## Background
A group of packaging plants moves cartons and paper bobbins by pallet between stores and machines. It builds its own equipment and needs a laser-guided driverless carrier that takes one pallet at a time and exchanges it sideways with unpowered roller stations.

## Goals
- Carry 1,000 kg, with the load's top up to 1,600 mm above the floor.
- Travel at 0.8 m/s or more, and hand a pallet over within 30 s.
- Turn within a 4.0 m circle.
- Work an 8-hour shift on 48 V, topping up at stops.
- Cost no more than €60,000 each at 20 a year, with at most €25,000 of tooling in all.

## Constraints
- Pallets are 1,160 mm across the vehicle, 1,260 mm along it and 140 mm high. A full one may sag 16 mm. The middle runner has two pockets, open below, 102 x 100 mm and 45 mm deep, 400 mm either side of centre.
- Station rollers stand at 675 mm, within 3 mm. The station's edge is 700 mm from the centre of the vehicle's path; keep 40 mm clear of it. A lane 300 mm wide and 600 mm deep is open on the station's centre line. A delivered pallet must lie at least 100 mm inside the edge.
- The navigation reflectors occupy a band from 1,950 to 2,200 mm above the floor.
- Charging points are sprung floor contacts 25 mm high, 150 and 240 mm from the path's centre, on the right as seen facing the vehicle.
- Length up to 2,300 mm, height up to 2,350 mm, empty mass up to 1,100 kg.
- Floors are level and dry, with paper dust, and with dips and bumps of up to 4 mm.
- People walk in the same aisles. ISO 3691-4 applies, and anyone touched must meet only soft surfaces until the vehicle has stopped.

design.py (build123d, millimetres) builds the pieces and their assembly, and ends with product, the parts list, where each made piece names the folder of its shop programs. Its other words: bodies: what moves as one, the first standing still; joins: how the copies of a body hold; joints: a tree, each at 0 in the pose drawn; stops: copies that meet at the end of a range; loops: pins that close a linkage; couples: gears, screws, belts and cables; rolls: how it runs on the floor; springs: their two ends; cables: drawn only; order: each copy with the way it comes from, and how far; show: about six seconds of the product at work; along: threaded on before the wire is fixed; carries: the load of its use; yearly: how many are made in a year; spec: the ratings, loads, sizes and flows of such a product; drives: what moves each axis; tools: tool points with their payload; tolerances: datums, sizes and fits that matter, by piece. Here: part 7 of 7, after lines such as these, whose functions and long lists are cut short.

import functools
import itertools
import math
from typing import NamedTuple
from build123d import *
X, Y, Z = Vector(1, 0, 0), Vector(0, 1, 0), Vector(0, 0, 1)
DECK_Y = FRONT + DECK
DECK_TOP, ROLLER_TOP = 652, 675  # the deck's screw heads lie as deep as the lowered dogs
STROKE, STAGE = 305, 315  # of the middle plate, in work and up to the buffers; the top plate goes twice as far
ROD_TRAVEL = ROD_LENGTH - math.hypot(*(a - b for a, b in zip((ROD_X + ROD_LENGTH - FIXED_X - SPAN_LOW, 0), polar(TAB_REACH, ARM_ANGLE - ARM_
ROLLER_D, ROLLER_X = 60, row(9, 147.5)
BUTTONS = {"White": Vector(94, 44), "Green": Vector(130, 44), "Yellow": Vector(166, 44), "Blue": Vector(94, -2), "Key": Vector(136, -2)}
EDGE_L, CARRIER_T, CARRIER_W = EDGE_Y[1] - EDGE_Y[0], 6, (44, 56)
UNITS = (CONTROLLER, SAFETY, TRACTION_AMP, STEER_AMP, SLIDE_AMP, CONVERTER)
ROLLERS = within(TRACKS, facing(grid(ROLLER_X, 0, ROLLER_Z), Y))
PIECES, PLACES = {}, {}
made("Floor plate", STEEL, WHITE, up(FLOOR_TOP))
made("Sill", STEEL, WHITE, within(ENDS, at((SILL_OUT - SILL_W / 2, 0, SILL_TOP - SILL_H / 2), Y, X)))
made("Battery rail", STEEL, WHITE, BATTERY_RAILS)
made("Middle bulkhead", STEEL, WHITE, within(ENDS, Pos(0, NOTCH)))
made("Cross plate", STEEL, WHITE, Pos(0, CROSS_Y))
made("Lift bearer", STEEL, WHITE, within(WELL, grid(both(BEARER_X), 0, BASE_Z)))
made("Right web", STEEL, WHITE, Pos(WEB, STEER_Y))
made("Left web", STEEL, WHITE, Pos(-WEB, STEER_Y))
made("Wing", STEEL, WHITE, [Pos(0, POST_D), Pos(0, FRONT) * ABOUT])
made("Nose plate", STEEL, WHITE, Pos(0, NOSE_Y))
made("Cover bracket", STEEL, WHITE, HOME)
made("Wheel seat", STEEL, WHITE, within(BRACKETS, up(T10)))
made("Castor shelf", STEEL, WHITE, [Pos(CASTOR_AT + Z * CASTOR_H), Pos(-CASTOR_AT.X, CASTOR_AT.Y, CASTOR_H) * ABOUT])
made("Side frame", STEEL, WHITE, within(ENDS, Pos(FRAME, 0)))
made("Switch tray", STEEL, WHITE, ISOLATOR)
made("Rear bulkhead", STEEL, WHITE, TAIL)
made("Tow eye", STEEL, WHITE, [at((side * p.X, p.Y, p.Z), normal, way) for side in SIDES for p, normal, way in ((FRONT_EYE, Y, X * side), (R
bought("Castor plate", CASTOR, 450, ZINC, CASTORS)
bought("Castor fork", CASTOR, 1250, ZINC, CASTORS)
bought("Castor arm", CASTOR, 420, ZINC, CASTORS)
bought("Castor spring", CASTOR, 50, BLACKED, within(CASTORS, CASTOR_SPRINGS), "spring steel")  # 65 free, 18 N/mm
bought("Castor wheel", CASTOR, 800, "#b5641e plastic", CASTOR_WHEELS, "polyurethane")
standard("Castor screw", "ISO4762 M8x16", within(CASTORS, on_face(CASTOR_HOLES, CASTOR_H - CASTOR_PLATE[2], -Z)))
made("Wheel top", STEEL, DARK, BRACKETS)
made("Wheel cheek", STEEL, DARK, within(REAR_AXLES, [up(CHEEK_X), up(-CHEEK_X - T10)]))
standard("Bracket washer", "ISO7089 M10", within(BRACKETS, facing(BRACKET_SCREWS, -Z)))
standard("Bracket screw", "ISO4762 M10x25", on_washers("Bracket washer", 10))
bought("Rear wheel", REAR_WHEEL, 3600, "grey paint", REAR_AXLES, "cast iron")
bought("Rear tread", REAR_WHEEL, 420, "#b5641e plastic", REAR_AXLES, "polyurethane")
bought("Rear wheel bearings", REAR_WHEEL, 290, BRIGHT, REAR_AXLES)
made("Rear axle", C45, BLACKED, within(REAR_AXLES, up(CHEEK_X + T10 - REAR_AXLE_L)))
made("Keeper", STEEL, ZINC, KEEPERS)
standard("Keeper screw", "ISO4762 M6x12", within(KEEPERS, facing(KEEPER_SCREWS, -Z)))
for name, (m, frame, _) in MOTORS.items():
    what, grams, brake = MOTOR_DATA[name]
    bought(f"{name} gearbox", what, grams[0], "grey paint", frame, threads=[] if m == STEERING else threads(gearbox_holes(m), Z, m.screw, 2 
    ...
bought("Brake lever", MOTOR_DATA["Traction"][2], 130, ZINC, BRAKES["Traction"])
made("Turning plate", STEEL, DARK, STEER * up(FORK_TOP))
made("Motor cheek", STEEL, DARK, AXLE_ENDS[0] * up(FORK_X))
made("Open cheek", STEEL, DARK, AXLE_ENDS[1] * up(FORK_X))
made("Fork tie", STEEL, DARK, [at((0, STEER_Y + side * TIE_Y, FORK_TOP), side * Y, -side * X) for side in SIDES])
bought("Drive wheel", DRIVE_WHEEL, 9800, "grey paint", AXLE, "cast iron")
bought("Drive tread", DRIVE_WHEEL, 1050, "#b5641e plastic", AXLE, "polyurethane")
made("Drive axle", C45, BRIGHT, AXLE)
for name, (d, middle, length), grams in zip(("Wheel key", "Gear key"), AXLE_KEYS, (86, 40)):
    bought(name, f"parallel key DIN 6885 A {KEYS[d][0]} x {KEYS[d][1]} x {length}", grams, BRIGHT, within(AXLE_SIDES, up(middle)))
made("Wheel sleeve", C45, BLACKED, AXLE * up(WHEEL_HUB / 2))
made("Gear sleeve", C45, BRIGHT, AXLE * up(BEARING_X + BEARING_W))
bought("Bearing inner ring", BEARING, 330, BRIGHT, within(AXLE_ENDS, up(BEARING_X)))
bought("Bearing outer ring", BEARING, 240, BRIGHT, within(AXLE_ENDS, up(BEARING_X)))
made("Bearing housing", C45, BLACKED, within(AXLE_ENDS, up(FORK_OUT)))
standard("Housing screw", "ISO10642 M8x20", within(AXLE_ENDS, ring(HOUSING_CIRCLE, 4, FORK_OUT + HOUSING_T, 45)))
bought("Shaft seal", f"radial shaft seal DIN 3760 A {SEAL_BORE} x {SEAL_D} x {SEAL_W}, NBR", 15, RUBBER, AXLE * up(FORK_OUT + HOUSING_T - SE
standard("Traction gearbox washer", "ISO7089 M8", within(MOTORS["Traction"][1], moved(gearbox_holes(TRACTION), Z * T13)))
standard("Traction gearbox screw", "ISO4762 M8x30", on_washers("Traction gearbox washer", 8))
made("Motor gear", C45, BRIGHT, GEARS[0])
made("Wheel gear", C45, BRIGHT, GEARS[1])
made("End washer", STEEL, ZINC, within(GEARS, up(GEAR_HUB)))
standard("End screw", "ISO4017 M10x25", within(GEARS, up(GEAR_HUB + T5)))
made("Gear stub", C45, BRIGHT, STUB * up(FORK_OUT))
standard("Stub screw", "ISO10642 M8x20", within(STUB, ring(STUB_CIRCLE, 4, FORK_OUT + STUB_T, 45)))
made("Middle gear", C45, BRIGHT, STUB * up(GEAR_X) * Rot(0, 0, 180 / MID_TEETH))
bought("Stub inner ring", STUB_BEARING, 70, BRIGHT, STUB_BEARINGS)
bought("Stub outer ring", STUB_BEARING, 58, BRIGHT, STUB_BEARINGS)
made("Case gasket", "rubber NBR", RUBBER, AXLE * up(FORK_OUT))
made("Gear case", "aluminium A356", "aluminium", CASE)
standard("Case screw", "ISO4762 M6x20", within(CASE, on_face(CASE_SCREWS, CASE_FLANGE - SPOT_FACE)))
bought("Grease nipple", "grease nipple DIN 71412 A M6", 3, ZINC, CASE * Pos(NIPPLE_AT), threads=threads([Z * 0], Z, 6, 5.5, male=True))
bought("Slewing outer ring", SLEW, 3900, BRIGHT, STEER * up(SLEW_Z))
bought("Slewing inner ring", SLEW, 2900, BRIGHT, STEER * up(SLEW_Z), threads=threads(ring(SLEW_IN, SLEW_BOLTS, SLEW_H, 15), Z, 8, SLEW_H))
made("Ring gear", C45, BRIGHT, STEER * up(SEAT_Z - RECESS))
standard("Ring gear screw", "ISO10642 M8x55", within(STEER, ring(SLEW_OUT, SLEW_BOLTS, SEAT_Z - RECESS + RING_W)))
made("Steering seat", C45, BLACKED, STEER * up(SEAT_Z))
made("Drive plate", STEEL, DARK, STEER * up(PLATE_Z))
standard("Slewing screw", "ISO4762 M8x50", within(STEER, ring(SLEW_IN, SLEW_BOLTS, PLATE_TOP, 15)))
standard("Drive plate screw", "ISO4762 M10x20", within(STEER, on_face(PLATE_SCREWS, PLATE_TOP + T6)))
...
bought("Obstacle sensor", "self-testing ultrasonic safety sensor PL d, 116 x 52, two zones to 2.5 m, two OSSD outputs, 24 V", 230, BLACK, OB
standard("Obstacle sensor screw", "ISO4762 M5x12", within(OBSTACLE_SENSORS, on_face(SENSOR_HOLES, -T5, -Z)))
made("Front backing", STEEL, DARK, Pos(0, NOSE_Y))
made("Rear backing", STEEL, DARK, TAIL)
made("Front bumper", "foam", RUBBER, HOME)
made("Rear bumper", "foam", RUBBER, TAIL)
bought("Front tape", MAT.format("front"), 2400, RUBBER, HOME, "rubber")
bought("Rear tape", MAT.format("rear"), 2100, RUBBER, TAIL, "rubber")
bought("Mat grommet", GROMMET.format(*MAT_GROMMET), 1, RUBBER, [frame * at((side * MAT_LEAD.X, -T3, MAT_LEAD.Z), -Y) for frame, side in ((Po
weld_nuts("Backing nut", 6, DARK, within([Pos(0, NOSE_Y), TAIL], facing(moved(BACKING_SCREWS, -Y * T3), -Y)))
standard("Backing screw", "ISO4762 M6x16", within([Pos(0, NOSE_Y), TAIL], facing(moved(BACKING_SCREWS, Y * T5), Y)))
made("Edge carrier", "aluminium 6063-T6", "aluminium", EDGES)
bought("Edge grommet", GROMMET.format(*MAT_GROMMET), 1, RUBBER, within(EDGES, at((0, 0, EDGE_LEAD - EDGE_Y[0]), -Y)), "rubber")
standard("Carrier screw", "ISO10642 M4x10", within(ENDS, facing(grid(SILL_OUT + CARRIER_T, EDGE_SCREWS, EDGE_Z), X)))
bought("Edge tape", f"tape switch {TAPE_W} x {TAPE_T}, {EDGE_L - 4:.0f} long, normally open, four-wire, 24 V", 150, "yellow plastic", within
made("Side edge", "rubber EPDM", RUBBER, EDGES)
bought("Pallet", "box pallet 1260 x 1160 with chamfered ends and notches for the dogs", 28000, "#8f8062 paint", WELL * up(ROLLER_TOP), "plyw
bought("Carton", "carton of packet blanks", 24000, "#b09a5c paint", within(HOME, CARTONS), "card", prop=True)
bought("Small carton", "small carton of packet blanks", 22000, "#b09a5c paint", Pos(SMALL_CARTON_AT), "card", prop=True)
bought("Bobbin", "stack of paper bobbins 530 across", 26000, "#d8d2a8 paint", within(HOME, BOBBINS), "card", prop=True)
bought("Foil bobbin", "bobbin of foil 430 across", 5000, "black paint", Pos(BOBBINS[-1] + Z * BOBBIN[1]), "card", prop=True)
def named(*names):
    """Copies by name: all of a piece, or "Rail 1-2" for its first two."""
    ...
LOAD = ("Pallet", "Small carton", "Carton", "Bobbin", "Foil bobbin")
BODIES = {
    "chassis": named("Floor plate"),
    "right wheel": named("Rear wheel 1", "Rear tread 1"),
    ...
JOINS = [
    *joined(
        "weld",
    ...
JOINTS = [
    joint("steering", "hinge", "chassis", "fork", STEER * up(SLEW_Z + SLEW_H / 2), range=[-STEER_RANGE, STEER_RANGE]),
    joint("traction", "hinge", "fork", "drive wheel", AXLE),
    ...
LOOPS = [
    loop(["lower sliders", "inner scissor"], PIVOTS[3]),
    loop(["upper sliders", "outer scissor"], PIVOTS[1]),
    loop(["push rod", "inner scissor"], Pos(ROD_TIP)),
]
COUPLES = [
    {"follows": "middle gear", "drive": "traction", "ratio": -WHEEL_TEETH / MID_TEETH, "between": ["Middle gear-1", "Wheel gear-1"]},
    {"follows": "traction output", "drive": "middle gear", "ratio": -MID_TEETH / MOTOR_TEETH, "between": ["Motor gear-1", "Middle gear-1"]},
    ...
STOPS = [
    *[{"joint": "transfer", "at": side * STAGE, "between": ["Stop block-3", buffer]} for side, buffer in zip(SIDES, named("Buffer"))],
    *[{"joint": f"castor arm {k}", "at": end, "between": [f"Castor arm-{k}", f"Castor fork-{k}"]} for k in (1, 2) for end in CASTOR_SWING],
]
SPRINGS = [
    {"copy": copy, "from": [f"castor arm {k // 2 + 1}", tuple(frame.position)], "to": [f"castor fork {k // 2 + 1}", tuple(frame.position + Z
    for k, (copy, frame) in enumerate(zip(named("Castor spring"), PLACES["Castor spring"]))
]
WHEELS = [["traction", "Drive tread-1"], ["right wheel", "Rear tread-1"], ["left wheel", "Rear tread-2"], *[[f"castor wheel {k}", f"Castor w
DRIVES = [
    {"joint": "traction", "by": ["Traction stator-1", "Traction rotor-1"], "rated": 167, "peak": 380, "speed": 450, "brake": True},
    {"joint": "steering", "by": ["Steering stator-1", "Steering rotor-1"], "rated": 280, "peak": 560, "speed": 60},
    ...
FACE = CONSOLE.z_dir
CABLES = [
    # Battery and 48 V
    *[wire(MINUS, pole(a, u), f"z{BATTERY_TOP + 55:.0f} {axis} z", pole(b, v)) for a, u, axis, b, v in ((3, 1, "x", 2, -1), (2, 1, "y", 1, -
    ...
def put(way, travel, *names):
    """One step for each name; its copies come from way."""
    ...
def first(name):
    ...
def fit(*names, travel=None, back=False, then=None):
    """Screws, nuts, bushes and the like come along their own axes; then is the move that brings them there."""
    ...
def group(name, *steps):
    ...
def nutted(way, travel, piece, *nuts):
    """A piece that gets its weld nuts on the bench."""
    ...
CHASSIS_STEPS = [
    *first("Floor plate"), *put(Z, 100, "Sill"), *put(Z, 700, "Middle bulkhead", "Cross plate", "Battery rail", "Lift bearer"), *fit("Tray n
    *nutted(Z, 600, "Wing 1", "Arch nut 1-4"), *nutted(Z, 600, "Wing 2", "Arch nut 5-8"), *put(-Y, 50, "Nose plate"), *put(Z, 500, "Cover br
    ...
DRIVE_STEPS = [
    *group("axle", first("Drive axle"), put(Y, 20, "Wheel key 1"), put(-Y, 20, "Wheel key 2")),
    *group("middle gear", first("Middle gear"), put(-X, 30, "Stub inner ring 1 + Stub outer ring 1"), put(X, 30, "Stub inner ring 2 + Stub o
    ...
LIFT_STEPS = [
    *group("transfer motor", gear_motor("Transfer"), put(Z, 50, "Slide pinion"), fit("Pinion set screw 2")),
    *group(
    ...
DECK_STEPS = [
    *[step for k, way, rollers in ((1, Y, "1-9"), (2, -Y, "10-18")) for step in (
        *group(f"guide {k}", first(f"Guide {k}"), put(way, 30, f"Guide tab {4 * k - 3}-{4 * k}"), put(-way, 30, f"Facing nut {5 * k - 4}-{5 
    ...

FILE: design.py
ARCH_STEPS = [
    *group("stop button 1", first("Stop plate 1"), put(-Y, 50, "Stop button 1 + Mushroom 1"), fit("Stop button nut 1", travel=50)),
    *group("stop button 2", first("Stop plate 2"), put(-Y, 50, "Stop button 2 + Mushroom 2"), fit("Stop button nut 2", travel=50)),
    *group(
        "arch", first("Scanner seat"), put(Z, 60, "Beam"), put(-Z, 60, "Shoulder", "Lean", "Post"), put(Y, 30, "Arch foot"), put(-Y, 90, "Cell seat"), put(-Y, 90, "Crown face 1"), put(Y, 90, "Crown face 2"), put(Z, 340, "Crown top"),
        fit("Post nut", "Post grommet", "Beam grommet", travel=15), put(Z, 120, "Levelling spring", "Scanner + Scanner head"), fit("Scanner screw", "Levelling screw"), put(-Z, 60, "Radio", "Aerial"), fit("Radio screw"),
        fit("Amber lamp", "Photocell", travel=30), fit("Lamp screw", "Photocell screw"), put(-Y, 50, "@stop button 1", "@stop button 2"), fit("Stop plate screw"),
    ),
    *put(Z, 650, "@arch"), *fit("Arch washer", travel=10), *fit("Arch bolt"),
]

CABINET_STEPS = [
    *group("cabinet wall", first("Cabinet wall"), fit("Cabinet top nut", travel=12), put(-Y, 20, "Standoff"), fit("Standoff screw")),
    *put(Z, 380, "@cabinet wall"), *fit("Wall screw", "Post screw"),
    *group(
        "control plate", first("Control plate"), put(-Y, 30, "Board post"), fit("Board post screw"), put(-Y, 30, "Stop board"), fit("Board screw"),
        put(-Y, 30, *list(UNIT_DATA)[: len(UNITS)], "Lead eye"), fit("Unit screw 1-13"), fit("Unit nut", travel=10),
    ),
    *put(Z, 320, "@control plate"), *fit("Control plate screw"), *fit("Access cover", travel=30), *fit("Access screw"),
    *group(
        "console panel", first("Console panel"), put(FACE, 50, "Terminal + Display", "Service socket", *[f"{name} button + {name} cap" for name in BUTTONS]),
        fit("Terminal screw", "Socket screw"), fit("Socket nut", "Button nut", travel=50),
    ),
    *group("console", first("Console pod"), nutted(Y, 130, "Console bracket", "Pod nut 1-2", "Console nut"), put(FACE, 60, "Console gasket", "@console panel"), fit("Console screw")),
    *group(
        "cabinet top", first("Cabinet top"), fit("Front cover nut", travel=12), put(Z, 30, "@console"), fit("Console grommet", travel=15, then=Y * 120), nutted(Y, 50, "Console back", "Pod nut 3-4"), fit("Pod screw"),
        put(Z, 30, "Beacon grommet", "Beacon foot + Beacon tube + Beacon body + Beacon lens"), fit("Beacon screw"), fit("Beacon nut", travel=10),
    ),
    {"put": ["@cabinet top"], "path": [(0, 0, 35), (0, -260, 0)]}, *fit("Cabinet top screw"),
]

OUTSIDE_STEPS = [
    *put(X, 30, "Edge carrier 1"), *put(-X, 30, "Edge carrier 2"), *fit("Carrier screw"), *fit("Edge grommet", travel=15), *put(Y, EDGE_L + 20, "Side edge", "Edge tape"),
    *fit("Peg grommet", travel=15), *put(-Y, 40, "Obstacle sensor"), *fit("Obstacle sensor screw"),
    *group("front bumper", first("Front backing"), put(-Y, 160, "Backing nut 1-8", "Mat grommet 1"), put(-Y, 260, "Front bumper"), put(-Y, 400, "Front tape")), *put(-Y, 260, "@front bumper"),
    *group("rear bumper", first("Rear backing"), put(Y, 20, "Backing nut 9-16", "Mat grommet 2"), put(Y, 40, "Rear bumper"), put(Y, 220, "Rear tape")), *put(Y, 60, "@rear bumper"), *fit("Backing screw"),
    *group(
        "battery", first("Battery tray"), put(Z, 50, "Tray lug"), put(-Z, 30, "Tray skid"), fit("Hold down rod"), put(Z, 200, "Tray handle", "Tray pad"), put(Z, 300, *[f"Battery {k}" for k in (1, 2, 3, 4)]),
        put(Z, 50, "Hold down", "Fuse holder"), fit("Hold down nut", travel=30), fit("Fuse screw"),
    ),
    *put(X, 1250, "@battery"), *put(X, 200, "Tray spacer"), *fit("Tray screw", "Tray stop screw 1-2", then=X * 200),
    *put(X, 60, "Side panel 1-2", "Switch panel"), *put(-X, 60, "Side panel 3-4", "Middle panel"), *fit("Panel screw"),
    *group("front cover", first("Front cover"), put(Y, 250, "Front peg"), fit("Badge", travel=20), fit("Badge screw")), *put(-Y, 260, "@front cover"), *fit("Front cover washer", "Cover foot washer", travel=10), *fit("Front cover screw", "Cover foot screw"),
    *group("rear cover", first("Rear cover"), put(-Y, 150, "Rear peg")), *put(Y, 80, "@rear cover"), *fit("Rear cover washer", travel=10), *fit("Rear cover screw"),
    *put(Z, 200, "Pallet"), *[step for name in LOAD[1:] for k in range(len(PLACES[name])) for step in put(Z, 100, f"{name} {k + 1}")],
]

PUSH = 225
ROLLING = {f"roller {k + 1}": round(math.degrees(4 * PUSH / ROLLER_D) * Plane(frame).z_dir.Y) for k, frame in enumerate(ROLLERS)}
product = {
    "name": "Laser-guided push-pull pallet carrier",
    "yearly": 20,
    "pieces": PIECES,
    "bodies": BODIES,
    "joins": JOINS,
    "joints": JOINTS,
    "loops": LOOPS,
    "couples": COUPLES,
    "stops": STOPS,
    "springs": SPRINGS,
    "rolls": {"along": (0, -1, 0), "wheels": WHEELS, "driven_by": "traction"},
    "drives": DRIVES,
    "tools": [{"on": "Roller track-1", "at": (0, DECK_Y, ROLLER_TOP), "payload_kg": 1000}],  # both tracks share it
    "carries": [{"on": named("Roller"), "newtons": 9810}],
    "cables": CABLES,
    "tolerances": {"together": [("Top plate", "Dog"), ("Middle plate", "Drive rack")]},  # each pair's dowel holes are reamed through both pieces
    "order": [*CHASSIS_STEPS, *DRIVE_STEPS, *LIFT_STEPS, *DECK_STEPS, *ARCH_STEPS, *CABINET_STEPS, *OUTSIDE_STEPS],
    "show": [
        {"move": {"traction": 300, "scanner head": 720}, "seconds": 1.5},
        {"move": {"steering": 90, "scanner head": 1080}, "seconds": 0.8},
        {"move": {"steering": 0, "scanner head": 1440}, "seconds": 0.8},
        {"move": {"transfer": PUSH, "pallet": 2 * PUSH, **ROLLING}, "seconds": 1.5},
        {"move": {"lift": -ROD_TRAVEL}, "seconds": 0.6},
        {"move": {"transfer": -STROKE}, "seconds": 1.2},
    ],
    "spec": {"grams": 800000, "volts": 48, "run_hours": 8},  # the mass is an estimate
}
